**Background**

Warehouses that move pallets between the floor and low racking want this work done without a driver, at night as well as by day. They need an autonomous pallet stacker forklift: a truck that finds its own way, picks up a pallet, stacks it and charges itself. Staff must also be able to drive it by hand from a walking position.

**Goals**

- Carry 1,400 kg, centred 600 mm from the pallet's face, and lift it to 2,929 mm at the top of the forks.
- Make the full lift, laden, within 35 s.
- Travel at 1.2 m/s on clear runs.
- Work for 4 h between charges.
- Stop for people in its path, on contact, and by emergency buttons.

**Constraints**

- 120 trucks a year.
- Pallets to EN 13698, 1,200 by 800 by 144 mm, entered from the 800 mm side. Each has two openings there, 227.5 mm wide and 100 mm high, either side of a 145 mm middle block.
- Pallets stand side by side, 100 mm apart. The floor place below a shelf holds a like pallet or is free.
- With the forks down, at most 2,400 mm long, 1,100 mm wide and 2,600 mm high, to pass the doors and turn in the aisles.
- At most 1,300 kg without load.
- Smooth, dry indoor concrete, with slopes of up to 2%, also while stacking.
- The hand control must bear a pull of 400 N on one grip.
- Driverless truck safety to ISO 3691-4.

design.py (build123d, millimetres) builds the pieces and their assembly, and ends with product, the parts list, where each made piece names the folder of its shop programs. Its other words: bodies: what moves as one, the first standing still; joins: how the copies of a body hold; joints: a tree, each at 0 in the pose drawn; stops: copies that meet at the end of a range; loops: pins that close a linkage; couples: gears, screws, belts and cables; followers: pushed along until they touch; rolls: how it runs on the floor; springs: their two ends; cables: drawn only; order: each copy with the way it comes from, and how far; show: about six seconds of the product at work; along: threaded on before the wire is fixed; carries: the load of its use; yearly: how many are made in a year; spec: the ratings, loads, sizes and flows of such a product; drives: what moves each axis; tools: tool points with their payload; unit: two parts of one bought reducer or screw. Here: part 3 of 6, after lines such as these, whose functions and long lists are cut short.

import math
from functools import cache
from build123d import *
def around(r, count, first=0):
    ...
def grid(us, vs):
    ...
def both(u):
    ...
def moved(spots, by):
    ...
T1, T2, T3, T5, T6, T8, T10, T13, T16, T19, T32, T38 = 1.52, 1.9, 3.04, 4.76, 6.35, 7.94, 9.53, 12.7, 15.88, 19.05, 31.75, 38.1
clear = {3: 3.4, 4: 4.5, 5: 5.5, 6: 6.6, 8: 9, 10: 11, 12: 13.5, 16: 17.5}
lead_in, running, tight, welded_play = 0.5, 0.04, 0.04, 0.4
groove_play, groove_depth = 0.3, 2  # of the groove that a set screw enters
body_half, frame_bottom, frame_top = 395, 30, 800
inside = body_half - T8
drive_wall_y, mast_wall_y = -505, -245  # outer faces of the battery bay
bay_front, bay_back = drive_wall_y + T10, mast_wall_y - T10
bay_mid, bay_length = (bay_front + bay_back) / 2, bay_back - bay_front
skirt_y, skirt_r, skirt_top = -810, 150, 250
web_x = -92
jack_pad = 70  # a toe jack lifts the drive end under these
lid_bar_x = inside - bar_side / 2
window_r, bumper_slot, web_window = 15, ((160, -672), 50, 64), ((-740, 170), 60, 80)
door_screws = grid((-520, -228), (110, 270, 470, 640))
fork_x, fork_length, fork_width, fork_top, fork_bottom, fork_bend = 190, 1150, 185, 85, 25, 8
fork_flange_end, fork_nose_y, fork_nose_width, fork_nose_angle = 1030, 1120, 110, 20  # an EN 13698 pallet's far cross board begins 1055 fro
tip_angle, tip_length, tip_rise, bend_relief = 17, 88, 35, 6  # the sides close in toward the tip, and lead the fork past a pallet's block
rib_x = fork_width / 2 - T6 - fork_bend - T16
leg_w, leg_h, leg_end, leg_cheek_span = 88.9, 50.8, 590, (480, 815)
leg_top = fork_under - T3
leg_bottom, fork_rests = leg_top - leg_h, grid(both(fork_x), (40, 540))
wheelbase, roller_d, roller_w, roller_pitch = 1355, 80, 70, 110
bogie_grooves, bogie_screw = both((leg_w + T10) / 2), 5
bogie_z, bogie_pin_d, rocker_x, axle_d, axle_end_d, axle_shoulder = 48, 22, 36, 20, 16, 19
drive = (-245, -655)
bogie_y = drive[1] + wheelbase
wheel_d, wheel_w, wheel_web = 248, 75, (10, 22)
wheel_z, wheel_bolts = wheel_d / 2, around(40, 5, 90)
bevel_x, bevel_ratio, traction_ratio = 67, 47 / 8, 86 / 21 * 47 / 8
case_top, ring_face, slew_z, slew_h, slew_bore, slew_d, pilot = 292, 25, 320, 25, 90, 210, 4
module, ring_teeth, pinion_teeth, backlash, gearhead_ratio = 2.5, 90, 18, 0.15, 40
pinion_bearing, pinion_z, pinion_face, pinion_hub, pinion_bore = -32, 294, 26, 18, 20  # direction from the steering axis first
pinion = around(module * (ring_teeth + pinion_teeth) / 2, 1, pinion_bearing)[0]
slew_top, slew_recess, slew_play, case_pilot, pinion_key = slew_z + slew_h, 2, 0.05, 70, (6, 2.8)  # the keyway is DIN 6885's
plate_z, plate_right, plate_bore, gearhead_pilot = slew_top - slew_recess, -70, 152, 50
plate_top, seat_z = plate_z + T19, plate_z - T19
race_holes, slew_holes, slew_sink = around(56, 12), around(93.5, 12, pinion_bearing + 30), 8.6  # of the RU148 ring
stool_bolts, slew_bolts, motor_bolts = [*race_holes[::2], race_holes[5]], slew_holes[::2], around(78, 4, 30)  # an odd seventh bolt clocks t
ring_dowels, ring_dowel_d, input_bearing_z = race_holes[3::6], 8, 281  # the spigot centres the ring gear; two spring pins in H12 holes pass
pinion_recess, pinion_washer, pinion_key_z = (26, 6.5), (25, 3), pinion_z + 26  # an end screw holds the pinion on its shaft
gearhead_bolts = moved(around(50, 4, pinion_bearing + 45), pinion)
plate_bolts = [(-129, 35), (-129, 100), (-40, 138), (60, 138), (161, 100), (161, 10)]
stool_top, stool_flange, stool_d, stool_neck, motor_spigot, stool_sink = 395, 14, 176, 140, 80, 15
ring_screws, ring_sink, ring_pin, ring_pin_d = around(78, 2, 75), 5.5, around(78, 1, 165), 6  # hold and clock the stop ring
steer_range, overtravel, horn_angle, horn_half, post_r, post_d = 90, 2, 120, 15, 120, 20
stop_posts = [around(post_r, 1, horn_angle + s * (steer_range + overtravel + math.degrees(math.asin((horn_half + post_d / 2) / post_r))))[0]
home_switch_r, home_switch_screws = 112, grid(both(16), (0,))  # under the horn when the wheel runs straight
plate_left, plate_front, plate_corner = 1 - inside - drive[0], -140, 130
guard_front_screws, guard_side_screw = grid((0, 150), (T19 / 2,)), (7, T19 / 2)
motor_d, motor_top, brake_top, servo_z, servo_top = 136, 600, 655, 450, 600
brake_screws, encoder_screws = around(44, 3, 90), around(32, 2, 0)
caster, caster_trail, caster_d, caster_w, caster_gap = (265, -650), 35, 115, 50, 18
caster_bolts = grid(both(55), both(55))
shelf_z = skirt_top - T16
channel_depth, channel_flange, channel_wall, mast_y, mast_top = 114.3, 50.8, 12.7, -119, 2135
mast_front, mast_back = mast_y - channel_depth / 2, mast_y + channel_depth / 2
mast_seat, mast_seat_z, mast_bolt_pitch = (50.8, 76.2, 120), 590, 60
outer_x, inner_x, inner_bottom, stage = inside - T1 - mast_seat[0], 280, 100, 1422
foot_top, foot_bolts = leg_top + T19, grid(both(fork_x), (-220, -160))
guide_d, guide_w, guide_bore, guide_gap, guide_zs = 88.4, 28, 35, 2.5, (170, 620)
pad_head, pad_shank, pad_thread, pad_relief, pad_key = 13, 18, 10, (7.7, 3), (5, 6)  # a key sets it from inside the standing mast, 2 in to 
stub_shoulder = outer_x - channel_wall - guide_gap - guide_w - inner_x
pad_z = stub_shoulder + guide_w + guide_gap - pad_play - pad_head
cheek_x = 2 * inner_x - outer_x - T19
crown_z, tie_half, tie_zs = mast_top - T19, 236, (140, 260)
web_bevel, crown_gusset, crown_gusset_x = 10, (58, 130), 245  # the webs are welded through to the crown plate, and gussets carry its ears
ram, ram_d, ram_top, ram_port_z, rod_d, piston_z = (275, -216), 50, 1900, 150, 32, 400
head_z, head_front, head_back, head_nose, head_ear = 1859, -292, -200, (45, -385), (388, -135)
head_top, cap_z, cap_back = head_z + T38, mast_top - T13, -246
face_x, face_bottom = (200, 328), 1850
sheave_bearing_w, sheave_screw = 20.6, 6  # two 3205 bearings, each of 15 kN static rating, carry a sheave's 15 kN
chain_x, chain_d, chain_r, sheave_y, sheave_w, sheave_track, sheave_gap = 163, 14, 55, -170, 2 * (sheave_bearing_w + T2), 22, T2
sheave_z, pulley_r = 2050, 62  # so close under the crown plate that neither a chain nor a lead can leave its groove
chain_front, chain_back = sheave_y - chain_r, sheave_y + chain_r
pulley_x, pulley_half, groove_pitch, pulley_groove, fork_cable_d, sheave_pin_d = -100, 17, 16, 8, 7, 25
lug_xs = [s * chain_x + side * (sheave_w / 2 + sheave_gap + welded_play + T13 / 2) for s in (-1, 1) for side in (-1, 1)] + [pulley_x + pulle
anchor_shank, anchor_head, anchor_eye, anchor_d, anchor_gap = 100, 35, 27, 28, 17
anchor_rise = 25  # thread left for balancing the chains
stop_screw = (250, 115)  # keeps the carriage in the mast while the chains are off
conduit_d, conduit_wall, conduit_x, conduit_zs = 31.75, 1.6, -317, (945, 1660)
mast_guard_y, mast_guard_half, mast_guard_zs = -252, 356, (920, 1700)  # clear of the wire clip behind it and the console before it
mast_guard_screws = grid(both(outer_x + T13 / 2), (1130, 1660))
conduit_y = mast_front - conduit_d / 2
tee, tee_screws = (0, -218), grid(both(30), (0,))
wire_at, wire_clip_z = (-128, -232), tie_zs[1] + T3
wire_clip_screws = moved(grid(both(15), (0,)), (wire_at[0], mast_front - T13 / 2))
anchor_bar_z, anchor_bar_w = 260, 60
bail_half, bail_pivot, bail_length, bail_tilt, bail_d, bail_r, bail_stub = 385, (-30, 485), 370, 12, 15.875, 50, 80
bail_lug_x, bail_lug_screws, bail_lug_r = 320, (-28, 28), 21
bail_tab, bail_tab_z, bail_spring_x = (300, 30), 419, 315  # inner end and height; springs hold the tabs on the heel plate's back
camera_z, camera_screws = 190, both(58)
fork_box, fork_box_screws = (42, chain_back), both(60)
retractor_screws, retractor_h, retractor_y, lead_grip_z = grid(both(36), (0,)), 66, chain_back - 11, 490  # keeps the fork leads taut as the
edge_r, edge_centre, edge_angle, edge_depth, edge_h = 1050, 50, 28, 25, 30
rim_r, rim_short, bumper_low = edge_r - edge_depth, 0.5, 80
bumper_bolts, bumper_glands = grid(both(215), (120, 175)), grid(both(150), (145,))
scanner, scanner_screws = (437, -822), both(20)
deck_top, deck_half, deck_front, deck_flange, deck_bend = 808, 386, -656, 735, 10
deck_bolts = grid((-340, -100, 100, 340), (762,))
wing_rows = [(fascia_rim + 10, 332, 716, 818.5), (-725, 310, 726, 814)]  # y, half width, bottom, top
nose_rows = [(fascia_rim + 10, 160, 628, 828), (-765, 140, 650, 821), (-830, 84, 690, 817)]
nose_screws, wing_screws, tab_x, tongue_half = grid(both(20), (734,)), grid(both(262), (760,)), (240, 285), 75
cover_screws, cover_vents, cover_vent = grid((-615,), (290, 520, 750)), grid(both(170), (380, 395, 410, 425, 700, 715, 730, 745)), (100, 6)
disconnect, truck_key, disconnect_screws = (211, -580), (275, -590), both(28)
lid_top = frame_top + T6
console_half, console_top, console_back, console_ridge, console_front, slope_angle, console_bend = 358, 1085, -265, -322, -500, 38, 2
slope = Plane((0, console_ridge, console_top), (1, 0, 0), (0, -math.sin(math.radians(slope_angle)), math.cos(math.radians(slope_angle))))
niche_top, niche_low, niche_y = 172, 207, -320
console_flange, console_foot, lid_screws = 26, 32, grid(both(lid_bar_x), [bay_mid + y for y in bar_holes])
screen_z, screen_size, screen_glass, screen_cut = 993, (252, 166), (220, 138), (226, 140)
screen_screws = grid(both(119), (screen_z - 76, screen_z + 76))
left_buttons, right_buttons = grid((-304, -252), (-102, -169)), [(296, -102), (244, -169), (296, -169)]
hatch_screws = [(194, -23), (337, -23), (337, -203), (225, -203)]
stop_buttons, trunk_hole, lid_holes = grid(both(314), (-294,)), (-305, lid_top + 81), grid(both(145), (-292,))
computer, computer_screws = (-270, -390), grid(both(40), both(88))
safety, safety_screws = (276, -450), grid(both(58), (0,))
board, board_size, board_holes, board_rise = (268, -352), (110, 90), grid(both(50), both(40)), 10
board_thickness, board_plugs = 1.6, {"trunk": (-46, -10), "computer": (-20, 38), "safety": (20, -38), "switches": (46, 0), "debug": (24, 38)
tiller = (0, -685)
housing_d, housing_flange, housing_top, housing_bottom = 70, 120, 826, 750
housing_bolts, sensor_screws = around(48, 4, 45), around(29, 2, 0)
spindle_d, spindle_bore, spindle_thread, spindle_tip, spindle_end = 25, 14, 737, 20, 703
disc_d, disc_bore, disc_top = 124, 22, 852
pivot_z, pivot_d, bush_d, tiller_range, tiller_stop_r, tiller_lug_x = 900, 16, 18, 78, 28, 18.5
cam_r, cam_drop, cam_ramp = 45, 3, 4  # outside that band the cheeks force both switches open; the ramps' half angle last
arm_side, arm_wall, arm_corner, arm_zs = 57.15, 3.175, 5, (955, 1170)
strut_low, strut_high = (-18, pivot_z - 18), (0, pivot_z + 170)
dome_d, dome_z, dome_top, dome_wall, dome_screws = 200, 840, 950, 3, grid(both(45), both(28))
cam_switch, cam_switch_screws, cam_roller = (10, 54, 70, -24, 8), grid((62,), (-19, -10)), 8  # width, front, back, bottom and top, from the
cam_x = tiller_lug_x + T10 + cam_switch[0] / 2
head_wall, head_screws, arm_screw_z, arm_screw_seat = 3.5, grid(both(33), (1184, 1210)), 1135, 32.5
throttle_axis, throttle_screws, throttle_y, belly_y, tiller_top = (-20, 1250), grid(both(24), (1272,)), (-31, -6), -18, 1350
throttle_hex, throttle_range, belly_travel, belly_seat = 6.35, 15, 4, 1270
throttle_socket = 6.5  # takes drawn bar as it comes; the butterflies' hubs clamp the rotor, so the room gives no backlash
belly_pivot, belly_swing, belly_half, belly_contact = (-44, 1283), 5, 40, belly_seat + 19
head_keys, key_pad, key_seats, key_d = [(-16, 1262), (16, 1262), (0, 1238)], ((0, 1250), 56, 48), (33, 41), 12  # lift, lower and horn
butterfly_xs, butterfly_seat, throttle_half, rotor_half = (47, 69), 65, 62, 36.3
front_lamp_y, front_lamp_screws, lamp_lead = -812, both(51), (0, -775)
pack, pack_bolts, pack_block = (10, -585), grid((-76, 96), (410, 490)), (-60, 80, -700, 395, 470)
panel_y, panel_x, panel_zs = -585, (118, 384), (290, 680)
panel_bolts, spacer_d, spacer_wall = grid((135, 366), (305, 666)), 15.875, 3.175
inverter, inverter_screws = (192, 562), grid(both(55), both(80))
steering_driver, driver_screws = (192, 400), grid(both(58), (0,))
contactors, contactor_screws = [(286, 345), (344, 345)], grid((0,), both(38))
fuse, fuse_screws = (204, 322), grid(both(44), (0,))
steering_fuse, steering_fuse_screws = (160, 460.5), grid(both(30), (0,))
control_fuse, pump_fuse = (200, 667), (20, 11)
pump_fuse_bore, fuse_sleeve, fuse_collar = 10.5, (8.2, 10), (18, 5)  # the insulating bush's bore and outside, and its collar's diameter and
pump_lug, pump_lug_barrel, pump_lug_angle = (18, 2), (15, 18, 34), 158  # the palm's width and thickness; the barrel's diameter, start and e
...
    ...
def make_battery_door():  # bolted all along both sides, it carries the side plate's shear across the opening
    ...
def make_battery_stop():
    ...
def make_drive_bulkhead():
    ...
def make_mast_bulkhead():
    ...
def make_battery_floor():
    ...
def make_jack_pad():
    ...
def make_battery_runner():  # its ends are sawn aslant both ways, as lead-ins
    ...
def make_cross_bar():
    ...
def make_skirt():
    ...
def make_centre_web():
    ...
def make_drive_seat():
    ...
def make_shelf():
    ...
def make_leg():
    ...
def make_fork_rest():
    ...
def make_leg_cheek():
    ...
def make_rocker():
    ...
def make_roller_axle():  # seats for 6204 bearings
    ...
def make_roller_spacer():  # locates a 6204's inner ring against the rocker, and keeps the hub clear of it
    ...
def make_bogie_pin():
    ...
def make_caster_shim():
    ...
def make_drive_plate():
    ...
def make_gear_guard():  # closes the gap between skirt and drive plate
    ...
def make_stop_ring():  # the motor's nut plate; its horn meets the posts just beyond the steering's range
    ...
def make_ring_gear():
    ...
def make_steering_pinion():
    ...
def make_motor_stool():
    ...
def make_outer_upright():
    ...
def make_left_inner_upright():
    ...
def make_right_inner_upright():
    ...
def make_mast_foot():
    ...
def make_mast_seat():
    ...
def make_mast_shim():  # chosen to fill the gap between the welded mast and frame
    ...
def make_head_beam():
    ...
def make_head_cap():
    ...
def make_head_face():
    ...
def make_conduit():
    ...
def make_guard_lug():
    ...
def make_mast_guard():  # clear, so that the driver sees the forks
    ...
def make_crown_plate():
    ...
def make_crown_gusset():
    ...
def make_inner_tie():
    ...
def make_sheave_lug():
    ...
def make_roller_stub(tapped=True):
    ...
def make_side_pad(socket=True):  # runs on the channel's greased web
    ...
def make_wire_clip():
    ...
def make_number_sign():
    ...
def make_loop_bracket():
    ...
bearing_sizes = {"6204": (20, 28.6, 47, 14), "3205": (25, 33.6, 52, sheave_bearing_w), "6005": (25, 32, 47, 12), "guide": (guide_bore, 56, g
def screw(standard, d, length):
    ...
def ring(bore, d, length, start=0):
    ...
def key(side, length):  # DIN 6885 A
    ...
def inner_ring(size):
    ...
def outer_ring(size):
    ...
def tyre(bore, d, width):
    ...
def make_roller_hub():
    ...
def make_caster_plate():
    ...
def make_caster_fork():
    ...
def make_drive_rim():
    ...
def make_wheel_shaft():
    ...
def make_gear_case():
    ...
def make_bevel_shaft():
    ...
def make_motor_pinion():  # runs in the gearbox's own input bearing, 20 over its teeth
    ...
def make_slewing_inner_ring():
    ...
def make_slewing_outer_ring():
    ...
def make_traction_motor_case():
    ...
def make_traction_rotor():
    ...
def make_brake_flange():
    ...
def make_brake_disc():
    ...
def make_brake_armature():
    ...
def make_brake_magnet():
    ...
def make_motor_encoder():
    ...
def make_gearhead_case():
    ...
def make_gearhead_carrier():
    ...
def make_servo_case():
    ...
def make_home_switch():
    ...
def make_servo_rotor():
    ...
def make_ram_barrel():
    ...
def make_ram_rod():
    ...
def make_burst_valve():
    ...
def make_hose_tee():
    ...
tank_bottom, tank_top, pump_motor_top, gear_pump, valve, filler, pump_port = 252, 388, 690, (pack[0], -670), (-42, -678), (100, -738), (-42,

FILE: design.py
@cache
def screwed_in(thread, length, d, high):
    with BuildPart() as part:
        turned([(0, -length), (thread / 2, -length), (thread / 2, 0), (d / 2, 0), (d / 2, high, 3), (0, high)])
    return part.part


def tank_form(inset):
    left, right, waist, front, back, r = inset - 66, 138 - inset, 108 - inset, inset - 776, -509 - inset, 26 - inset
    with BuildPart(mode=Mode.PRIVATE) as form:
        prism("z", [(left, front, r), (right, front, r), (right, -712, 40 - inset), (waist, -650, 40 + inset), (waist, back, r), (left, back, r)], tank_bottom + inset, tank_top - inset)
        fillet(form.faces().filter_by(Axis.Z).edges(), 20 - inset)
    return form.part


def make_oil_tank():
    with BuildPart() as part:
        add(tank_form(0))
        add(tank_form(3), mode=CUT)
        rounds("z", [gear_pump], 84, tank_top, pack_block[3] - 1)  # neck
        holes("z", [gear_pump], 56, tank_top, pack_block[3])
        holes("z", [gear_pump], 50, tank_top, tank_top - 3)
        rounds("z", [filler], 32, tank_top, tank_top - 12)
        holes("z", [filler], 24, tank_top, tank_top - 12)
    return part.part


def make_pump_motor():
    low = pack_block[4]
    with BuildPart() as part:
        turned([(0, low), (58, low), (58, low + 14), (56, low + 14), (56, pump_motor_top - 50), (59, pump_motor_top - 50), (59, pump_motor_top, 10), (0, pump_motor_top)])
        rounds("x", [(0, 560), (0, 620)], 12, 0, 68)  # terminals
        block(20, 60, -70, -30, 560, 600)
    return part.part


def make_pump_contactor():
    with BuildPart() as part:
        rounds("z", [(50, -93)], 46, 545, 600)
        pads("z", [(50, -93)], 58, 46, 6, 600, 612)
        rounds("x", [(-93, 590), (-93, 560)], 11, 50, 84)
    return part.part


# ---------------------------------------------------------------- electrics (bought)


def unit(width, height, depth, foot=None, screws=(), d=5, thick=4, radius=4):
    """A cased device that stands on z = 0, with a screwed foot."""
    pads("z", O, width, height, radius, 0, depth)
    if foot:
        pads("z", O, *foot, 3, 0, thick)
        holes("z", screws, clear[d], 0, thick)


battery_socket, battery_socket_top = (-335, 0), 580


def make_battery():  # sealed: it gives off no gas and takes no water
    (length, width, high), foot = battery_size, battery_foot - runner[2]
    with BuildPart() as part:
        unit(length, width, high)
        pads("z", O, length - 16, width - 16, 6, high, high + 3)  # cover
        holes("z", battery_eyes, 12, high + 3, high - 20)
        prism("y", [(-length / 2, 40), (-length / 2, -runner[2]), (-length / 2 - 44, -runner[2]), (-length / 2 - 44, foot), (-length / 2 - 5, foot), (-length / 2 - 5, 40)], -72, 72)  # reaches down between the runners
        pads("z", battery_bolts, 20, 12, 5.9, -runner[2], foot, CUT)
        for peg in battery_pegs:
            turned([(0, 0), (battery_peg_d / 2, 0), (battery_peg_d / 2, 23), (4, 33), (0, 33)], Axis((length / 2, *peg), (1, 0, 0)))
        pads("z", [battery_socket], 48, 76, 6, battery_socket_top - 110, battery_socket_top)  # socket, with the truck's plug in it
        prism("z", [(-length / 2, -55), (-length / 2 - 45, -55, 12), (-length / 2 - 45, 55, 12), (-length / 2, 55)], 300, 312)  # handle
        pads("z", [(-length / 2 - 17, 0)], 32, 86, 6, 300, 312, CUT)
    return part.part


def make_lid_clamp():
    with BuildPart() as part:
        block(-10, 10, lid_clamp_ways[0] - 11, lid_clamp_ways[2] + 7, 0, -20)
        holes("x", grid(lid_clamp_ways[:2], (-10,)), 13, -10, 10)
        holes("x", [(lid_clamp_ways[2], -10)], 6, -10, 10)
        holes("z", O, clear[5], 0, -20)
    return part.part


inverter_studs = [(-38, 52 - 26 * k) for k in range(5)]  # U, V, W, B+, B-


def make_inverter_base():
    with BuildPart() as part:
        pads("z", O, 124, 178, 6, 0, 8)
        holes("z", inverter_screws, clear[6], 0, 8)
        rounds("z", inverter_studs, 16, 8, 66)
        holes("z", inverter_studs[3:4], 8, 66, 52)
    return part.part


def make_inverter_cover():
    with BuildPart() as part:
        pads("z", O, 122, 138, 10, 8, 52)
        chamfer(part.faces().sort_by(Axis.Z)[-1].edges(), 4)
        pads("z", [(34, 0)], 26, 70, 4, 52, 68)
        holes("z", inverter_studs, 16, 8, 66)
    return part.part


def make_steering_driver():
    with BuildPart() as part:
        unit(100, 96, 44, (128, 96), driver_screws)
        pads("z", [(28, 26), (28, -14)], 40, 18, 2, 44, 58)
    return part.part


def make_contactor():
    with BuildPart() as part:
        unit(52, 58, 52, (30, 90), contactor_screws, radius=10)
        rounds("z", grid(both(13), (0,)), 14, 52, 64)
    return part.part


def make_fuse_holder():
    with BuildPart() as part:
        unit(72, 36, 20, (100, 30), fuse_screws)
        rounds("z", grid(both(22), (0,)), 16, 20, 34)
        block(-16, 16, -10, 10, 20, 30)
    return part.part


def make_steering_fuse():
    with BuildPart() as part:
        unit(44, 20, 14, (72, 14), steering_fuse_screws)
        rounds("z", grid(both(12), (0,)), 11, 14, 24)
    return part.part


def make_pump_fuse():  # bolted on the inverter's B+ stud, under the pump lead's lug
    side, high = pump_fuse
    with BuildPart() as part:
        unit(side, side, high, radius=2)
        holes("z", O, pump_fuse_bore, 0, high)
    return part.part


def make_pump_lug():
    (wide, thick), (d, start, end) = pump_lug, pump_lug_barrel
    with BuildPart() as part:
        rounds("z", O, wide, 0, thick)
        block(0, start + thick, *both(d / 2), 0, thick)
        rounds("x", [(0, d / 2 - lead_in)], d, start, end)
        holes("z", O, pump_fuse_bore, 0, thick)
    return part.part


def make_insulating_bush():  # parts the screw from lug and fuse, so that all of the pump's current passes the fuse
    (bore, sleeve), (d, high) = fuse_sleeve, fuse_collar
    with BuildPart() as part:
        turned([(bore / 2, -pump_fuse[1]), (sleeve / 2, -pump_fuse[1]), (sleeve / 2, 0), (d / 2, 0), (d / 2, high), (bore / 2, high)])
    return part.part


def make_loop_clamp():
    with BuildPart() as part:
        block(-10, 10, clamp_screws[0] - 7, clamp_screws[1] + 7, 0, 20)
        holes("x", grid(phase_ys, (10,)), 9, -10, 10)
        holes("x", grid(sensor_ys, (10,)), 6, -10, 10)
        holes("z", grid((0,), clamp_screws), clear[4], 0, 20)
    return part.part


def make_mounting_rail():
    with BuildPart() as part:
        prism("y", symmetric([(13.5, 0), (13.5, 6.5), (17.5, 6.5), (17.5, 7.5), (12.5, 7.5), (12.5, 1)]), -rail_length / 2, rail_length / 2)
        holes("z", rail_screws, clear[5], 0, 1)
    return part.part


def rail_device(length, tiers, slices):
    steps = [corner for (half, high), (_, low) in zip(tiers, [(0, 4), *tiers]) for corner in ((half, low), (half, high))]
    with BuildPart() as part:
        prism("y", symmetric([(17.5, 7.5), (17.5, 6.5), (17, 6.5), (17, 4), *steps]), -length / 2, length / 2)
        if slices > 1:
            pads("z", grid((0,), [length * (k / slices - 0.5) for k in range(1, slices)]), 2 * tiers[-1][0], 0.6, 0, tiers[-1][1] - 8, tiers[-1][1], CUT)
    return part.part


def make_terminal_strip():
    return rail_device(strip_length, strip_tiers, 16)


def make_relay():
    return rail_device(relay_pitch - 0.4, relay_tiers, 1)


def make_converter():
    with BuildPart() as part:
        unit(66, 62, 178, (96, 40), converter_screws, 6)
        pads("z", O, 74, 66, 3, 170, 178)
        pads("y", [(0, 92)], 46, 136, 3, -31, -30, CUT)  # recess for its rating plate
        pads("y", grid([8 * k - 24 for k in range(7)], (88,)), 3, 140, 0, 31, 25, CUT)  # fins
    return part.part


def make_battery_plug():
    with BuildPart() as part:
        unit(56, 50, 80, radius=8)
        pads("z", [(0, -20)], 44, 46, 4, 0, 4)
        pads("z", O, 60, 54, 8, 36, 44)
        holes("z", plug_screws, clear[6], 0, 4)
    return part.part


def make_disconnect():
    with BuildPart() as part:
        pads("z", O, 60, 72, 8, -T8, -76)
        rounds("z", grid(both(17), (-20,)), 14, -76, -86)
        rounds("z", O, 12, -T8, 18)
        holes("z", grid((0,), disconnect_screws), 5, -T8, -T8 - 12)
    return part.part


def make_disconnect_knob():
    with BuildPart() as part:
        turned([(6, 6), (12, 6), (14, 20), (32, 24, 2), (32, 40, 10), (0, 44), (0, 22), (6, 22)])
    return part.part


@cache
def button(kind):
    """A 22 mm panel device with its bezel on z = 0."""
    with BuildPart() as part:
        turned([(0, -40), (9, -40), (9, -24), (11, -24), (11, 0), (15, 0), (15, 4, 1.5), (12, 4), (12, 9, 3), (0, 9)])
        if kind == "stop":
            turned([(0, 8), (9, 8), (9, 18), (20, 20), (20, 32, 7), (0, 34)])
        if kind == "selector":
            prism("x", [(-14, 8), (14, 8), (12, 24, 3), (-12, 24, 3)], -3, 3)
        if kind == "key":
            prism("x", [(-4, 8), (4, 8), (4, 15), (12, 18, 2), (12, 36, 7), (-12, 36, 7), (-12, 18, 2), (-4, 15)], -2, 2)
    return part.part


@cache
def head_key():
    """A 12 mm push button with its bezel on z = 0."""
    with BuildPart() as part:
        turned([(0, -22), (4.5, -22), (4.5, -16), (key_d / 2, -16), (key_d / 2, 0), (9, 0), (9, 2.5, 1), (6, 2.5), (6, 5, 2), (0, 5)])
    return part.part


def make_charging_base():
    with BuildPart() as part:
        pads("z", O, 196, 160, 6, 0, 6)
        holes("z", charge_screws, clear[6], 0, 6)
        holes("z", charge_poles, clear[8], 0, 6)
    return part.part


def make_charging_insulator():
    with BuildPart() as part:
        pads("z", [(0, -12)], 192, 96, 4, 6, 18)
        chamfer(part.faces().sort_by(Axis.Z)[-1].edges(), 3)
        pads("z", charge_poles, 164.2, 34.2, 0, 16, 18, CUT)
        holes("z", charge_poles, clear[8], 6, 18)
    return part.part


def make_charging_contact():
    with BuildPart() as part:
        prism("y", symmetric([(82, 16), (82, 18), (70, 22)]), -17, 17)
        rounds("z", O, 8, 16, -22)
    return part.part


def make_safety_edge():
    with BuildPart() as part:
        with BuildSketch(Plane.XZ) as section:
            add(outline([(rim_r, 0), (edge_r, 2, 11), (edge_r, edge_h - 2, 11), (rim_r, edge_h)]))
            with Locations((rim_r + 13, edge_h / 2)):
                Circle(7, mode=CUT)
        revolve(section.sketch.rotate(Axis.Z, -90 - edge_angle), Axis.Z, 2 * edge_angle)
    return part.part


def make_corner_scanner():
    with BuildPart() as part:
        pads("z", O, 60, 60, 8, 0, -56)
        turned([(0, -56), (27, -56), (27, -62), (24, -62), (21, -104), (23, -104), (23, -112, 4), (0, -112)])
        holes("z", grid(scanner_screws, (0,)), 5, 0, -12)
    return part.part


@cache
def grommet(wall, width, height=None, lip=4, barb=True):
    """Lines a round hole, or a window, in a wall whose face is z = 0; its barb springs out behind the wall."""
    with BuildPart() as part:
        for grown, start, end, mode in ((0.5, 0, -wall, Mode.ADD), (2 * lip, 0, 3, Mode.ADD), *[(1.5, -wall, -wall - 2, Mode.ADD)] * barb, (-3, 3, -wall - 2, CUT)):
            if height:
                pads("z", O, width + grown, height + grown, window_r + grown / 2, start, end, mode)
            else:
                rounds("z", O, width + grown, start, end, mode)
    return part.part


def make_screen_case():
    with BuildPart() as part:
        pads("z", O, *screen_size, 6, 0, 8)
        pads("z", O, screen_cut[0] - 2, screen_cut[1] - 2, 3, 0, -32)
        pads("z", O, *screen_glass, 2, 6, 8, CUT)
        holes("z", moved(screen_screws, (0, -screen_z)), clear[4], 0, 8)
    return part.part


def make_screen_glass():
    with BuildPart() as part:
        pads("z", O, *screen_glass, 2, 6, 8)
    return part.part


M12_PLUG, FIELD_PLUG, M23_PLUG = (15, 28), (20, 40), (26, 48)  # across and long: moulded M12, field-wired M12, and M23
elbow_rise, elbow_reach = 25, 36  # of an angled M23 plug


def sockets(axis, spots, face, way=1, plug=M12_PLUG):
    """Keyed sockets with their plugs in."""
    d, length = plug
    rounds(axis, spots, d, face, face + way * length / 2)
    rounds(axis, spots, d - 4, face, face + way * length)


def elbow_socket(spot, face):
    """An M23 socket with an angled plug in it, whose cable leaves toward +y."""
    d = M23_PLUG[0]
    rounds("z", [spot], d, face, face + elbow_rise + d / 2)
    rounds("y", [(spot[0], face + elbow_rise)], d - 4, spot[1], spot[1] + elbow_reach)


computer_h, safety_h, hub_h, fork_hub_h, gland_h = 56, 62, 40, 36, 58
computer_trunk, computer_ports = (trunk_hole[0] - computer[0], 48), [(42, 66), (16, 66), (-10, 66), (42, 38), (16, 38), (-8, 38)]  # 17 poles for the mast; supply, CAN, screen, three buttons
safety_trunk, safety_ports = (-32, 16), [(30, 18), (2, 18), (30, -18), (2, -18), (-28, -20)]  # 26 poles; CAN, two stop buttons, mode key, reset
hub_trunk, hub_ports = (-35, hub_h / 2), [(8, 12), (-18, 12), (60, 12), (-18, -12), (34, -12), (8, -12), (60, -12)]  # 17 poles; lidar, radio, dome camera, wire encoder, tower, two line lamps
fork_lead_ports, fork_hub_ports = grid(both(15), (0,)), grid((-13, 13, -39, 39), (fork_hub_h / 2,))  # camera, heel switch, two tip sensors

def make_computer():
    with BuildPart() as part:
        unit(110, 160, computer_h, (110, 192), computer_screws, thick=3)
        sockets("z", computer_ports, computer_h)
        elbow_socket(computer_trunk, computer_h)
        pads("z", grid([10 * k - 45 for k in range(10)], (-30,)), 5, 100, 0, computer_h - 10, computer_h, CUT)  # fins
    return part.part


def make_safety_controller():
    with BuildPart() as part:
        unit(100, 70, safety_h, (130, 40), safety_screws, thick=3)
        sockets("z", safety_ports, safety_h)
        elbow_socket(safety_trunk, safety_h)
    return part.part


def make_lidar_base():
    with BuildPart() as part:
        turned([(0, 0), (51, 0), (51, 24, 3), (0, 24)])
        rounds("y", [(0, 12)], 16, 0, 64)
        holes("z", lidar_screws, 5, 0, 10)
    return part.part


def make_lidar_window():
    with BuildPart() as part:
        turned([(0, 24), (47, 24), (49, 66), (51, 66), (51, 78, 5), (0, 78)])
    return part.part


def make_tower_base():
    with BuildPart() as part:
        turned([(0, 0), (33, 0), (33, 8), (30, 12), (30, tower_tier), (0, tower_tier)])
        holes("z", tower_screws, 5, 0, 14)
    return part.part


@cache
def tower_lens():
    with BuildPart() as part:
        turned([(0, 0), (28, 0), (30, 2), (30, tower_tier - 2), (28, tower_tier), (0, tower_tier)])
    return part.part


def make_dome_camera():
    with BuildPart() as part:
        turned([(0, 0), (32, 0), (32, -14), (12, -16), (12, -44), (45, -48, 14), (45, -98, 26), (0, -101)])
        holes("z", camera_dome_screws, 5, 0, -13)
    return part.part


def make_line_lamp():
    with BuildPart() as part:
        pads("z", O, 40, 152, 4, 0, -16)
        holes("z", grid((0,), line_lamp_screws), 5, 0, -14)
    return part.part


def make_line_lamp_lens():
    with BuildPart() as part:
        prism("y", symmetric([(19, -16), (17, -36, 10)]), -73, 73)
    return part.part


def make_front_lamp():
    with BuildPart() as part:
        pads("z", O, 120, 26, 6, 0, 28)
        prism("x", [(-10, 28), (18, 28, 4), (18, 64, 12), (-10, 64)], -78, 78)
        holes("z", grid(front_lamp_screws, (0,)), 5, 0, 10)
    return part.part


def make_front_lamp_lens():
    with BuildPart() as part:
        prism("x", [(-10, 31), (-10, 61), (-20, 58, 6), (-20, 34, 6)], -74, 74)
    return part.part


def make_head_hub():
    with BuildPart() as part:
        unit(150, 48, hub_h, (178, 24), grid(hub_screws, (0,)))
        sockets("z", hub_ports, hub_h)
        sockets("y", [hub_trunk], -24, -1, M23_PLUG)
        glands = grid([pulley_x - hub[0] + x for x in both(groove_pitch / 2)], (0,))  # they clamp the fork leads
        hexagon("z", glands, 13, hub_h, hub_h + 10)
        rounds("z", glands, 12, hub_h + 10, gland_h)
    return part.part


def make_fork_hub():
    with BuildPart() as part:
        unit(104, 44, fork_hub_h, (134, 24), grid(fork_box_screws, (0,)))
        sockets("z", fork_lead_ports, fork_hub_h, plug=FIELD_PLUG)
        sockets("y", fork_hub_ports[:2], 22)
        sockets("y", fork_hub_ports[2:], 22, plug=FIELD_PLUG)
    return part.part


def make_retractor():
    with BuildPart() as part:
        unit(56, 36, 30, (84, 24), retractor_screws)
        rounds("y", [(0, 30)], 56, -18, 18)
        rounds("z", [(0, retractor_y - chain_back)], 10, 50, retractor_h)
    return part.part


def make_lead_grip():
    with BuildPart() as part:
        pads("z", [(0, -4)], 32, 24, 4, -15, 15)
        holes("z", grid(both(groove_pitch / 2), (0,)), fork_cable_d, -15, 15)
        holes("z", [(0, retractor_y - chain_back)], 1.5, -15, 15)
    return part.part


def make_wire_encoder():
    nose = (wire_at[0] - reel[0], wire_at[1] - reel[1])
    with BuildPart() as part:
        pads("z", O, 70, 76, 6, 0, -42)
        pads("z", [(nose[0], nose[1] - 6)], 22, 32, 8, -6, -36)
        holes("z", reel_screws, 5, 0, -14)
    return part.part


def make_radio():
    with BuildPart() as part:
        pads("z", O, 110, 38, 5, 0, -66)
        rounds("z", grid(both(40), (0,)), 10, -66, -120)  # aerials
        holes("z", grid(radio_screws, (0,)), 5, 0, -10)
    return part.part


def make_pallet_camera():
    with BuildPart() as part:
        unit(100, 34, 34, (128, 20), grid(camera_screws, (0,)))
        rounds("z", grid((-28, 0, 28), (0,)), 16, 0, -6)
    return part.part


@cache
def barrel_sensor():
    with BuildPart() as part:
        turned([(0, 0), (9, 0), (9, 42), (6, 42), (6, 54), (0, 54)])
    return part.part


def make_spindle_nut():  # KMK 5
    with BuildPart() as part:
        turned([(spindle_d / 2, 0), (16, 0), (19, -2), (19, -9), (spindle_d / 2, -9)])
        for spot in around(19, 4):
            block(spot[0] - 2.5, spot[0] + 2.5, spot[1] - 2.5, spot[1] + 2.5, 0, -9, CUT)
    return part.part


def make_angle_sensor():
    with BuildPart() as part:
        turned([(22, 0), (housing_d / 2, 0), (housing_d / 2, -36), (15, -36), (15, -18), (22, -18)])
        holes("z", sensor_screws, clear[4], 0, -36)
    return part.part


def make_angle_sensor_rotor():
    with BuildPart() as part:
        add(ring(spindle_tip, 29.9, 28, -46))
        holes("x", [(0, -41)], 4, 0, 15)
    return part.part


def make_cam_switch():
    wide, front, back, low, high = cam_switch
    with BuildPart() as part:
        pads("x", [((front + back) / 2, (low + high) / 2)], back - front, high - low, 2, *both(wide / 2))
        holes("y", O, 5.06, front, front + 3)
        holes("y", O, 7.06, front + 3, front + 10)
        holes("x", cam_switch_screws, clear[3], *both(wide))
    return part.part


def make_cam_plunger():
    axle, front = cam_r + cam_roller / 2, cam_switch[1]
    with BuildPart() as part:
        rounds("x", [(axle, 0)], cam_roller, -1.5, 1.5)
        rounds("y", O, 5, axle, front + 7)
        rounds("y", O, 7, front + 7, front + 9)
    return part.part


strut_length = math.dist(strut_low, strut_high)


def make_strut_rod():
    with BuildPart() as part:
        rounds("x", O, 15, 0.3 - tiller_lug_x, tiller_lug_x - 0.3)
        rounds("z", O, 7.96, 0, 100)
        rounds("z", O, 15.94, 100, 110)
        holes("x", O, 8.06, -20, 20)
    return part.part


def make_strut_tube():
    half = arm_side / 2 - arm_wall - 0.3
    with BuildPart() as part:
        turned([(4.02, 88), (9.5, 88), (9.5, strut_length - 14), (5, strut_length - 11), (5, strut_length), (0, strut_length), (0, strut_length - 20), (8, strut_length - 20), (8, 96), (4.02, 96)])
        rounds("x", [(0, strut_length)], 15, -half, half)
        holes("x", [(0, strut_length)], 8.06, -half, half)
    return part.part


def vane(half_angle, r):
    """A sector about the throttle's axis, pointing down."""
    return [(0, 0), *[around(r, 1, a - 90)[0] for a in (-half_angle, 0, half_angle)]]


def make_throttle_case():
    axis, seat = (throttle_axis[0], throttle_axis[1] - pivot_z), belly_seat - pivot_z
    with BuildPart() as part:
        block(-36, 36, *throttle_y, axis[1] - 18, seat + 14)
        holes("x", [axis], 14.06, -36, 36)
        prism("x", moved(vane(15 + throttle_range, 15), axis), -5.1, 5.1, CUT)
        holes("z", [(0, belly_y)], 20.06, seat - 4 - belly_travel, seat + 2)
        holes("z", [(0, belly_y)], 16.06, seat, seat + 14)
        holes("y", moved(throttle_screws, (0, -pivot_z)), clear[4], *throttle_y)
    return part.part


def make_throttle_rotor():
    with BuildPart() as part:
        rounds("x", O, 14, *both(rotor_half))
        prism("x", vane(15, 13), -5, 5)
        hexagon("x", O, throttle_socket, *both(rotor_half), CUT)
    return part.part


def make_belly_plunger():
    with BuildPart() as part:
        turned([(0, -4), (10, -4), (10, 2), (8, 2), (8, belly_contact - belly_seat), (0, belly_contact - belly_seat)])
    return part.part


# ---------------------------------------------------------------- places

WAYS = {"+x": (1, 0, 0), "-x": (-1, 0, 0), "+y": (0, 1, 0), "-y": (0, -1, 0), "+z": (0, 0, 1), "-z": (0, 0, -1)}
TURNS = {"+x": Plane.YZ.location, "-x": Rot(0, 0, 180) * Plane.YZ.location, "+y": Rot(0, 0, 180) * Plane.XZ.location, "-y": Plane.XZ.location, "+z": Location(), "-z": Rot(180, 0, 0)}


def facing(way, level, spots):
    """Places on a plane, each with its own z pointing that way."""
    return [Pos(point(way[1], level, spot)) * TURNS[way] for spot in spots]


def mirrored(way_axis, level, spots):
    """The same places on the left and on the right, facing outward."""
    return facing("-" + way_axis, -level, spots) + facing("+" + way_axis, level, spots)


def at(piece, places):
    return [place * piece for place in places]


FORK_XS, SIDES = both(fork_x), (-1, 1)
DRIVE, TILLER, CASTER, PACK = Pos(*drive), Pos(*tiller), Pos(*caster), Pos(*pack)
HEAD = Pos(*tiller, pivot_z)
SERVO = DRIVE * Pos(*pinion) * Rot(0, 0, pinion_bearing)
PINION = SERVO * Rot(0, 0, 180 / pinion_teeth)  # a gap faces the ring gear's tooth
STRUT = Pos(0, tiller[1] + strut_low[0], strut_low[1]) * Rot(-math.degrees(math.atan2(strut_high[0] - strut_low[0], strut_high[1] - strut_low[1])), 0, 0)
roller_spots = [(x, bogie_y + y, roller_d / 2) for x in FORK_XS for y in both(roller_pitch / 2)]
roller_bearings = [p for x, y, z in roller_spots for s, way in zip(SIDES, ("-x", "+x")) for p in facing(way, x + s * axle_shoulder, [(y, z)])]
sheave_bearings = [p for x in both(chain_x) for s, way in zip(SIDES, ("-x", "+x")) for p in facing(way, x + s * (sheave_w / 2 - sheave_bearing_w), [(sheave_y, sheave_z)])]
guide_spots = grid((mast_y,), guide_zs)
stubs = mirrored("x", inner_x, guide_spots) + mirrored("x", cheek_x + T19, guide_spots)
guides = [p * Pos(0, 0, stub_shoulder) for p in stubs]
anchor_seats = [(x, y, low, high) for y, low, high in ((chain_front, head_z, head_top), (chain_back, anchor_bar_z, anchor_bar_z + T19)) for x in both(chain_x)]
anchor_spots = [(x, y, high + anchor_rise) for x, y, low, high in anchor_seats]
anchor_eyes = [Pos(x, y, z + anchor_eye) * TURNS["+x"] for x, y, z in anchor_spots]
rib_xs = [x + s * (rib_x + T16 / 2) for x, s in grid(FORK_XS, SIDES)]
tip_cheeks = [Pos(x + s * (fork_width / 2 - T6), fork_flange_end) * Rot(0, 0, s * tip_angle) * Pos(s * T6 / 2, 0) for x, s in grid(FORK_XS, SIDES)]
spindle_bearings = [TILLER * Pos(0, 0, z) for z in (housing_bottom, housing_top - 12)]
caster_wheel_xs = both((caster_gap + caster_w) / 2)
on_slope = lambda spots, rise: [slope.location * Pos(*spot, rise) for spot in spots]
on_panel = lambda *spots: facing("-y", panel_y, spots)
panel_buttons = on_slope(left_buttons + right_buttons, T3)
panel_screws = [(s * u, v) for s in SIDES for u, v in hatch_screws]
slope_way = tuple(slope.z_dir)
relays = on_panel(*grid(rail[:1], relay_zs))
pump_fuse_seat = on_panel(*moved(inverter_studs[3:4], inverter))[0] * Pos(0, 0, 66)
pump_lug_seat = pump_fuse_seat * Pos(0, 0, pump_fuse[1]) * Rot(0, 0, pump_lug_angle)
fuse_bush_seat = pump_lug_seat * Pos(0, 0, pump_lug[1])
key_places = [TILLER * p for p in facing("+y", key_seats[1], head_keys)]
bail_posts = grid(both(bail_spring_x), (bail_tab_z,))
top_buttons = facing("+z", console_top, stop_buttons)
fascia_seats = facing("-y", nose_rows[-1][0], nose_screws) + facing("-y", wing_rows[-1][0], wing_screws)
charge_place = facing("+x", body_half, [charge])[0]
runners = [Pos(0, bay_mid, floor_top) * Rot(0, 0, turn) * Pos(0, -runner_y) for turn in (0, 180)]
battery_seats = facing("+z", floor_top + battery_foot, moved(battery_bolts, (0, bay_mid)))

# Every screw that goes into metal is set with medium-strength thread locker, but the mast guard's have a dry locking patch, since liquid locker can crack polycarbonate.
# name: standard, thread, length, way that the head faces, body, places
screws = {
    "Bogie set screw": ("ISO4026", bogie_screw, 16, "+z", "frame", facing("+z", bogie_z + bogie_pin_d / 2 - groove_depth + 16, [(x + u, bogie_y) for x, u in grid(FORK_XS, bogie_grooves)])),
    "Caster bolt": ("ISO4762", 10, 30, "+z", "frame", facing("+z", skirt_top, moved(caster_bolts, caster))),
    "Wheel bolt": ("ISO4762", 10, 25, "-x", "drive wheel", facing("-x", drive[0] + wheel_web[0], moved(wheel_bolts, (drive[1], wheel_z)))),
    "Stool bolt": ("ISO4762", 8, 100, "+z", "drive unit", facing("+z", stool_top - stool_sink, moved(stool_bolts, drive))),
    "Stop ring screw": ("ISO4762", 5, 16, "+z", "drive unit", facing("+z", stool_top - ring_sink, moved(ring_screws, drive))),
    "Slewing bolt": ("ISO4762", 8, 30, "-z", "frame", facing("-z", slew_z + slew_sink, moved(slew_bolts, drive))),
    "Gearhead bolt": ("ISO4762", 6, 25, "+z", "frame", facing("+z", plate_top + 10, moved(gearhead_bolts, drive))),
    "Pinion screw": ("ISO7380", 6, 16, "-z", "steering pinion", [PINION * Pos(0, 0, pinion_z + pinion_recess[1] - pinion_washer[1]) * TURNS["-z"]]),
    "Home switch screw": ("ISO4762", 4, 12, "+z", "frame", [DRIVE * HOME * Pos(*spot, plate_top + 4) for spot in home_switch_screws]),
    "Motor bolt": ("ISO4762", 8, 35, "+z", "drive unit", facing("+z", stool_top + 12, moved(motor_bolts, drive))),
    "Brake screw": ("ISO4762", 6, 65, "+z", "drive unit", facing("+z", brake_top, moved(brake_screws, drive))),
    "Encoder screw": ("ISO4762", 4, 12, "+z", "drive unit", facing("+z", brake_top + 4, moved(encoder_screws, drive))),
    "Drive plate bolt": ("ISO4762", 10, 35, "+z", "frame", facing("+z", plate_top, moved(plate_bolts, drive))),
    "Front guard screw": ("ISO7380", 6, 12, "-y", "frame", facing("-y", drive[1] + plate_front - T2, moved(guard_front_screws, (drive[0], plate_z)))),
    "Side guard screw": ("ISO7380", 6, 12, "-x", "frame", facing("-x", drive[0] + plate_left - T2, moved([guard_side_screw], (drive[1], plate_z)))),
    "Loop bracket screw": ("ISO4762", 6, 14, "-y", "frame", facing("-y", drive_wall_y - T5, grid((clamp_x,), clamp_bolts))),
    "Loop clamp screw": ("ISO4762", 4, 25, "+z", "frame", facing("+z", clamp_z + 20, grid((clamp_x,), clamp_screws))),
    "Foot bolt": ("ISO4762", 16, 45, "+z", "frame", facing("+z", foot_top, foot_bolts)),
    "Left mast bolt": ("ISO4017", 16, 30, "-x", "frame", facing("-x", -body_half, grid((mast_y,), [mast_seat_z + z for z in both(mast_bolt_pitch / 2)]))),
    "Right mast bolt": ("ISO4017", 16, 30, "+x", "frame", facing("+x", body_half, grid((mast_y,), [mast_seat_z + z for z in both(mast_bolt_pitch / 2)]))),
    "Ram foot screw": ("ISO4762", 12, 40, "-z", "frame", facing("-z", leg_top, grid(both(ram[0]), ram[1:]))),
    "Ram head screw": ("ISO4762", 12, 55, "+z", "inner mast", facing("+z", crown_z + T32, grid(both(ram[0]), ram[1:]))),
    "Tee screw": ("ISO4762", 6, 25, "+z", "frame", facing("+z", foot_top + 6, moved(tee_screws, tee))),
    "Carriage stop screw": ("ISO4017", 12, 70, "-y", "inner mast", facing("-y", mast_front, grid(both(stop_screw[0]), stop_screw[1:]))),
    "Mast pad screw": ("ISO4026", pad_thread, 10, None, "inner mast", [p * Pos(0, 0, pad_z - pad_shank - 10) * TURNS["-z"] for p in stubs[:4]]),
    "Carriage pad screw": ("ISO4026", pad_thread, 10, None, "carriage", [p * Pos(0, 0, pad_z - pad_shank - 10) * TURNS["-z"] for p in stubs[4:]]),
    "Sheave set screw": ("ISO4026", sheave_screw, 16, "-z", "inner mast", facing("-z", sheave_z - sheave_pin_d / 2 + groove_depth - 16, grid(lug_xs, (sheave_y,)))),
    "Wire clip screw": ("ISO4762", 6, 16, "+z", "inner mast", facing("+z", wire_clip_z, wire_clip_screws)),
    "Bail lug screw": ("ISO7380", 6, 25, "+y", "carriage", facing("+y", 0, grid(both(bail_lug_x), [bail_pivot[1] + z for z in bail_lug_screws]))),
    "Camera screw": ("ISO4762", 5, 14, "-y", "carriage", facing("-y", -T13 - 4, grid(camera_screws, (camera_z,)))),
    "Fork hub screw": ("ISO4762", 5, 14, "+z", "carriage", facing("+z", anchor_bar_z + T19 + 4, moved(grid(fork_box_screws, (0,)), fork_box) + moved(retractor_screws, (pulley_x, chain_back)))),
    "Bumper bolt": ("ISO4017", 8, 16, "-y", "frame", facing("-y", skirt_y - T6 - 1.6, bumper_bolts)),
    "Corner scanner screw": ("ISO7380", 5, 14, "+z", "frame", facing("+z", skirt_top, [(s * scanner[0] + x, scanner[1]) for s, x in grid(SIDES, scanner_screws)])),
    "Pack bolt": ("ISO4762", 8, 20, "-y", "frame", facing("-y", drive_wall_y - 10, pack_bolts)),
    "Panel bolt": ("ISO4762", 8, 90, "-y", "frame", on_panel(*panel_bolts)),
    "Inverter screw": ("ISO4762", 6, 14, "-y", "frame", facing("-y", panel_y - 8, moved(inverter_screws, inverter))),
    "Pump fuse screw": ("ISO4762", 8, 30, "-y", "frame", [fuse_bush_seat * Pos(0, 0, fuse_collar[1])]),
    "Device screw": ("ISO4762", 5, 10, "-y", "frame", facing("-y", panel_y - 4, moved(driver_screws, steering_driver) + moved(fuse_screws, fuse) + moved(steering_fuse_screws, steering_fuse)
                                                            + moved(steering_fuse_screws, control_fuse) + [s for spot in contactors for s in moved(contactor_screws, spot)])),
    "Rail screw": ("ISO7380", 5, 8, "-y", "frame", facing("-y", panel_y - 1, moved(rail_screws, rail))),
    "Shelf screw": ("ISO4762", 6, 16, "+z", "frame", facing("+z", skirt_top + 4, moved(converter_screws, converter) + moved(plug_screws, plug))),
    "Charging plate screw": ("ISO4762", 6, 14, "+x", "frame", facing("+x", body_half + 6, moved(charge_screws, charge))),
    "Runner screw": ("ISO10642", 6, 16, "+z", "frame", [p * Pos(*spot, runner[2] - runner_sink) for p in runners for spot in runner_holes]),
    "Battery bolt": ("ISO4762", 8, 20, "+z", "frame", [p * Pos(0, 0, battery_washer[2]) for p in battery_seats]),
    "Door screw": ("ISO7380", 8, 16, "-x", "frame", facing("-x", -body_half - T6, door_screws)),
    "Lid clamp screw": ("ISO4762", 5, 25, "-z", "frame", facing("-z", frame_top - 20, lid_clamps)),
    "Switch panel screw": ("ISO7380", 4, 8, slope_way, "frame", on_slope(panel_screws, T3)),
    "Deck bolt": ("ISO4762", 8, 16, "-y", "frame", facing("-y", drive_wall_y - T8, deck_bolts)),
    "Fascia screw": ("ISO7380", 6, 12, "-y", "frame", [p * Pos(0, 0, 1.6) for p in fascia_seats]),
    "Left cover screw": ("ISO7380", 6, 10, "-x", "frame", facing("-x", -body_half - T2, cover_screws)),
    "Right cover screw": ("ISO7380", 6, 10, "+x", "frame", facing("+x", body_half + T2, cover_screws)),
    "Mast guard screw": ("ISO7380", 6, 16, "-y", "frame", facing("-y", mast_guard_y - T6, mast_guard_screws)),
    "Disconnect screw": ("ISO7380", 5, 16, "+z", "frame", facing("+z", deck_top, moved(grid((0,), disconnect_screws), disconnect))),
    "Lid screw": ("ISO7380", 8, 30, "+z", "frame", facing("+z", lid_top + T2, lid_screws)),
    "Controller screw": ("ISO4762", 5, 10, "+z", "frame", facing("+z", lid_top + 3, moved(computer_screws, computer) + moved(safety_screws, safety))),
    "Board screw": ("ISO4762", 3, 18, "+z", "frame", facing("+z", lid_top + board_rise + board_thickness, moved(board_holes, board))),
    "Screen screw": ("ISO7380", 4, 12, "-y", "frame", facing("-y", niche_y - 8, screen_screws)),
    "Housing bolt": ("ISO7380", 8, 30, "+z", "frame", facing("+z", housing_top + T3, moved(housing_bolts, tiller))),
    "Front lamp screw": ("ISO7380", 5, 10, "-z", "frame", facing("-z", housing_top, grid(front_lamp_screws, (front_lamp_y,)))),
    "Sensor screw": ("ISO4762", 4, 45, "-z", "frame", facing("-z", housing_bottom - 36, moved(sensor_screws, tiller))),
    "Collar screw": ("ISO4026", 4, 5, "+x", "tiller base", facing("+x", (spindle_tip - running) / 2 + 5, [(tiller[1], housing_bottom - 41)])),
    "Dome screw": ("ISO4762", 5, 16, "+z", "tiller base", facing("+z", disc_top + 7, moved(dome_screws, tiller))),
    "Left cam screw": ("ISO4762", 3, 18, "-x", "tiller base", [HEAD * p for p in facing("-x", -cam_x - cam_switch[0] / 2, cam_switch_screws)]),
    "Right cam screw": ("ISO4762", 3, 18, "+x", "tiller base", [HEAD * p for p in facing("+x", cam_x + cam_switch[0] / 2, cam_switch_screws)]),
    "Head screw": ("ISO4762", 5, 30, "+y", "tiller", facing("+y", tiller[1] + 14, head_screws)),
    "Left butterfly screw": ("ISO4762", 3, 10, "-x", "throttle", [TILLER * p for p in facing("-x", -butterfly_seat, [throttle_axis])]),
    "Right butterfly screw": ("ISO4762", 3, 10, "+x", "throttle", [TILLER * p for p in facing("+x", butterfly_seat, [throttle_axis])]),
    "Arm bolt": ("ISO4762", 5, 70, "+y", "tiller", facing("+y", tiller[1] + arm_screw_seat, [(0, arm_screw_z)])),
    "Throttle screw": ("ISO4762", 4, 30, "+y", "tiller", facing("+y", tiller[1] + throttle_y[1], throttle_screws)),
    "Scanner base bolt": ("ISO4762", 8, 20, "+z", "frame", facing("+z", mast_top + T6, lidar_bolts)),
    "Levelling screw": ("ISO4762", 6, 30, "+z", "frame", facing("+z", level_z + T5, moved(level_screws, (0, lidar_y)))),
    "Lidar screw": ("ISO4762", 5, 12, "-z", "frame", facing("-z", level_z, moved(lidar_screws, (0, lidar_y)))),
    "Tower screw": ("ISO4762", 5, 50, "-z", "frame", facing("-z", head_z, moved(tower_screws, tower))),
    "Beam screw": ("ISO4762", 5, 50, "+z", "frame", facing("+z", head_top, moved(camera_dome_screws, camera_dome) + moved(reel_screws, reel) + [(x, line_lamp[1] + y) for x, y in grid(both(line_lamp[0]), line_lamp_screws)])),
    "Head hub screw": ("ISO4762", 5, 14, "+z", "frame", facing("+z", head_top + 4, moved(grid(hub_screws, (0,)), hub))),
    "Radio screw": ("ISO7380", 5, 20, "+z", "frame", facing("+z", mast_top, moved(grid(radio_screws, (0,)), radio))),
}


def fitted(name):
    return at(screw(*screws[name][:3]), screws[name][5])


if __name__ == "__main__":
    assembly = Compound(children=[
        Pos(-body_half, 0, 0) * make_left_side_plate(),  # Left side plate-1
        Pos(inside, 0, 0) * make_right_side_plate(),  # Right side plate-1
        Pos(0, drive_wall_y, 0) * make_drive_bulkhead(),  # Drive bulkhead-1
        Pos(0, bay_back, 0) * make_mast_bulkhead(),  # Mast bulkhead-1
        Pos(0, bay_mid, leg_top) * make_battery_floor(),  # Battery floor-1
        *at(make_jack_pad(), facing("+z", frame_bottom, grid(both(inside - jack_pad / 2), (bay_front + jack_pad / 2,)))),  # Jack pad
        *at(make_battery_runner(), runners),  # Battery runner
        *at(make_cross_bar(), [Pos(x, bay_mid, frame_top) for x in both(lid_bar_x)]),  # Cross bar
        Pos(battery_size[0] / 2 + battery_gap, bay_mid, battery_z) * make_battery_stop(),  # Battery stop-1
        Pos(-body_half, 0, 0) * make_battery_door(),  # Battery door-1
        Location() * make_skirt(),  # Skirt-1
        Pos(web_x, 0, 0) * make_centre_web(),  # Centre web-1
        Pos(*drive, seat_z) * make_drive_seat(),  # Drive seat-1
        Pos(0, 0, shelf_z) * make_shelf(),  # Shelf-1
        *at(make_leg(), [Pos(x, 0, leg_bottom) for x in FORK_XS]),  # Leg
        *at(make_fork_rest(), facing("+z", leg_top, fork_rests)),  # Fork rest
        *at(make_leg_cheek(), [Pos(x + s * (leg_w + T10) / 2, bogie_y, bogie_z) for x in FORK_XS for s in SIDES]),  # Leg cheek
        *at(make_bogie_pin(), [Pos(x, bogie_y, bogie_z) * TURNS["+x"] for x in FORK_XS]),  # Bogie pin
        *at(make_rocker(), [Pos(x + s * (rocker_x + T8 / 2), bogie_y, bogie_z) for x in FORK_XS for s in SIDES]),  # Rocker
        *at(make_roller_axle(), [Pos(spot) * TURNS["+x"] for spot in roller_spots]),  # Roller axle
        *at(make_roller_hub(), [Pos(spot) * TURNS["+x"] for spot in roller_spots]),  # Roller hub
        *at(tyre(62, roller_d, roller_w), [Pos(spot) * TURNS["+x"] for spot in roller_spots]),  # Roller tyre
        *at(inner_ring("6204"), roller_bearings),  # Roller bearing inner
        *at(outer_ring("6204"), roller_bearings),  # Roller bearing outer
        *at(make_roller_spacer(), [p * Pos(0, 0, bearing_sizes["6204"][-1]) for p in roller_bearings]),  # Roller spacer
        CASTER * Pos(0, 0, shelf_z - T2) * make_caster_shim(),  # Caster shim-1
        CASTER * make_caster_plate(),  # Caster plate-1
        CASTER * make_caster_fork(),  # Caster fork-1
        *at(tyre(20, caster_d, caster_w), [CASTER * Pos(x, caster_trail, caster_d / 2) * TURNS["+x"] for x in caster_wheel_xs]),  # Caster wheel
        DRIVE * Pos(0, 0, plate_z) * make_drive_plate(),  # Drive plate-1
        *at(ring(0, post_d, 40), facing("+z", plate_z, moved(stop_posts, drive))),  # Stop post
        DRIVE * Pos(0, 0, plate_z) * make_gear_guard(),  # Gear guard-1
        DRIVE * Pos(0, 0, slew_z) * make_slewing_outer_ring(),  # Slewing outer ring-1
        DRIVE * Pos(0, 0, slew_z) * make_slewing_inner_ring(),  # Slewing inner ring-1
        DRIVE * Pos(0, 0, case_top) * make_ring_gear(),  # Ring gear-1
        DRIVE * Pos(0, 0, slew_top) * make_motor_stool(),  # Motor stool-1
        DRIVE * Pos(0, 0, stool_top - stool_flange) * make_stop_ring(),  # Stop ring-1
        DRIVE * Pos(*ring_pin[0], stool_top - stool_flange - T8) * ring(0, ring_pin_d, 16),  # Stop ring pin-1
        Pos(clamp_x, 0, 0) * make_loop_bracket(),  # Loop bracket-1
        Pos(clamp_x, 0, clamp_z) * make_loop_clamp(),  # Loop clamp-1
        DRIVE * make_gear_case(),  # Gear case-1

        DRIVE * Pos(0, 0, wheel_z) * make_wheel_shaft(),  # Wheel shaft-1
        DRIVE * Pos(bevel_x, 0, 0) * make_bevel_shaft(),  # Bevel shaft-1
        DRIVE * make_motor_pinion(),  # Motor pinion-1
        DRIVE * Pos(0, 0, input_bearing_z) * ring(35, 62, 14),  # Input bearing-1
        *at(ring(5, ring_dowel_d, 24), facing("+z", case_top - 12, moved(ring_dowels, drive))),  # Ring dowel
        DRIVE * HOME * Pos(0, 0, plate_top) * make_home_switch(),  # Home switch-1
        *at(ring(35, 62, 16), [DRIVE * Pos(x, 0, wheel_z) * TURNS["+x"] for x in (48, 101)]),  # Wheel shaft bearing
        DRIVE * Pos(42, 0, wheel_z) * TURNS["+x"] * ring(35, 62, 6),  # Wheel shaft seal-1
        *at(ring(17, 40, 13), [DRIVE * Pos(bevel_x, 0, z) for z in (204, 240)]),  # Bevel shaft bearing
        DRIVE * Pos(0, 0, wheel_z) * make_drive_rim(),  # Drive rim-1
        DRIVE * Pos(0, 0, wheel_z) * TURNS["+x"] * tyre(200, wheel_d, wheel_w),  # Drive tyre-1
        DRIVE * make_traction_motor_case(),  # Traction motor case-1
        DRIVE * Pos(0, 0, 425) * ring(72, motor_d - 14, 140),  # Traction stator-1
        DRIVE * make_traction_rotor(),  # Traction rotor-1
        *at(ring(20, 42, 12), [DRIVE * Pos(0, 0, z) for z in (stool_top, motor_top - 14)]),  # Traction motor bearing
        DRIVE * Pos(5.5, 0, 302) * key(6, 28),  # Motor key-1
        DRIVE * make_brake_flange(),  # Brake flange-1
        DRIVE * make_brake_disc(),  # Brake disc-1
        DRIVE * make_brake_armature(),  # Brake armature-1
        DRIVE * make_brake_magnet(),  # Brake magnet-1
        DRIVE * make_motor_encoder(),  # Motor encoder-1
        SERVO * make_gearhead_case(),  # Gearhead case-1
        PINION * make_gearhead_carrier(),  # Gearhead carrier-1
        SERVO * make_servo_case(),  # Servo case-1
        SERVO * Pos(0, 0, servo_z + 15) * ring(41, 72, 85),  # Servo stator-1
        SERVO * make_servo_rotor(),  # Servo rotor-1
        PINION * Pos(0, 0, pinion_z) * make_steering_pinion(),  # Steering pinion-1
        PINION * Pos(6.5, 0, pinion_key_z) * key(6, 32),  # Pinion key-1
        PINION * Pos(0, 0, pinion_z + pinion_recess[1] - pinion_washer[1]) * ring(clear[6], *pinion_washer),  # Pinion washer-1
        Pos(0, 0, leg_top) * make_mast_foot(),  # Mast foot-1
        *at(make_outer_upright(), [Pos(-outer_x, mast_y, foot_top) * Rot(0, 0, 180), Pos(outer_x, mast_y, foot_top)]),  # Outer upright
        *at(make_mast_seat(), [Pos(-outer_x, mast_y, mast_seat_z) * Rot(0, 0, 180), Pos(outer_x, mast_y, mast_seat_z)]),  # Mast seat
        *at(make_mast_shim(), [Pos(x, mast_y, mast_seat_z) for x in (-inside, inside - T1)]),  # Mast shim
        Pos(0, 0, head_z) * make_head_beam(),  # Head beam-1
        Pos(0, 0, cap_z) * make_head_cap(),  # Head cap-1
        *at(make_head_face(), [Pos(x, head_front, face_bottom) for x in both(sum(face_x) / 2)]),  # Head face
        Pos(sign[0], head_front - T6, sign[1]) * make_number_sign(),  # Number sign-1
        Pos(conduit_x, conduit_y, conduit_zs[0]) * make_conduit(),  # Conduit-1
        *at(make_guard_lug(), [Pos(x, 0, z) for x, z in mast_guard_screws]),  # Guard lug
        Pos(0, mast_guard_y, 0) * make_mast_guard(),  # Mast guard-1
        *at(make_ram_barrel(), [Pos(-ram[0], ram[1], foot_top) * Rot(0, 0, 180), Pos(*ram, foot_top)]),  # Ram barrel
        *at(make_ram_rod(), [Pos(x, ram[1], piston_z) for x in both(ram[0])]),  # Ram rod
        *at(make_burst_valve(), [Pos(s * (ram[0] - ram_d / 2), ram[1], ram_port_z) * TURNS[way] for s, way in zip(SIDES, ("+x", "-x"))]),  # Burst valve
        Pos(*tee, foot_top) * make_hose_tee(),  # Hose tee-1
        Pos(-inner_x, mast_y, inner_bottom) * Rot(0, 0, 180) * make_left_inner_upright(),  # Left inner upright-1
        Pos(inner_x, mast_y, inner_bottom) * make_right_inner_upright(),  # Right inner upright-1
        Pos(0, 0, crown_z) * make_crown_plate(),  # Crown plate-1
        *at(make_crown_gusset(), [Pos(x, mast_front, crown_z) for x in both(crown_gusset_x)]),  # Crown gusset
        Pos(0, mast_front, 0) * make_inner_tie(),  # Inner tie-1
        Pos(wire_at[0], 0, wire_clip_z) * make_wire_clip(),  # Wire clip-1
        *at(make_sheave_lug(), [Pos(x, sheave_y, sheave_z) for x in lug_xs]),  # Sheave lug
        *at(make_roller_stub(), stubs),  # Roller stub
        *at(make_side_pad(), [p * Pos(0, 0, pad_z) for p in stubs]),  # Side pad
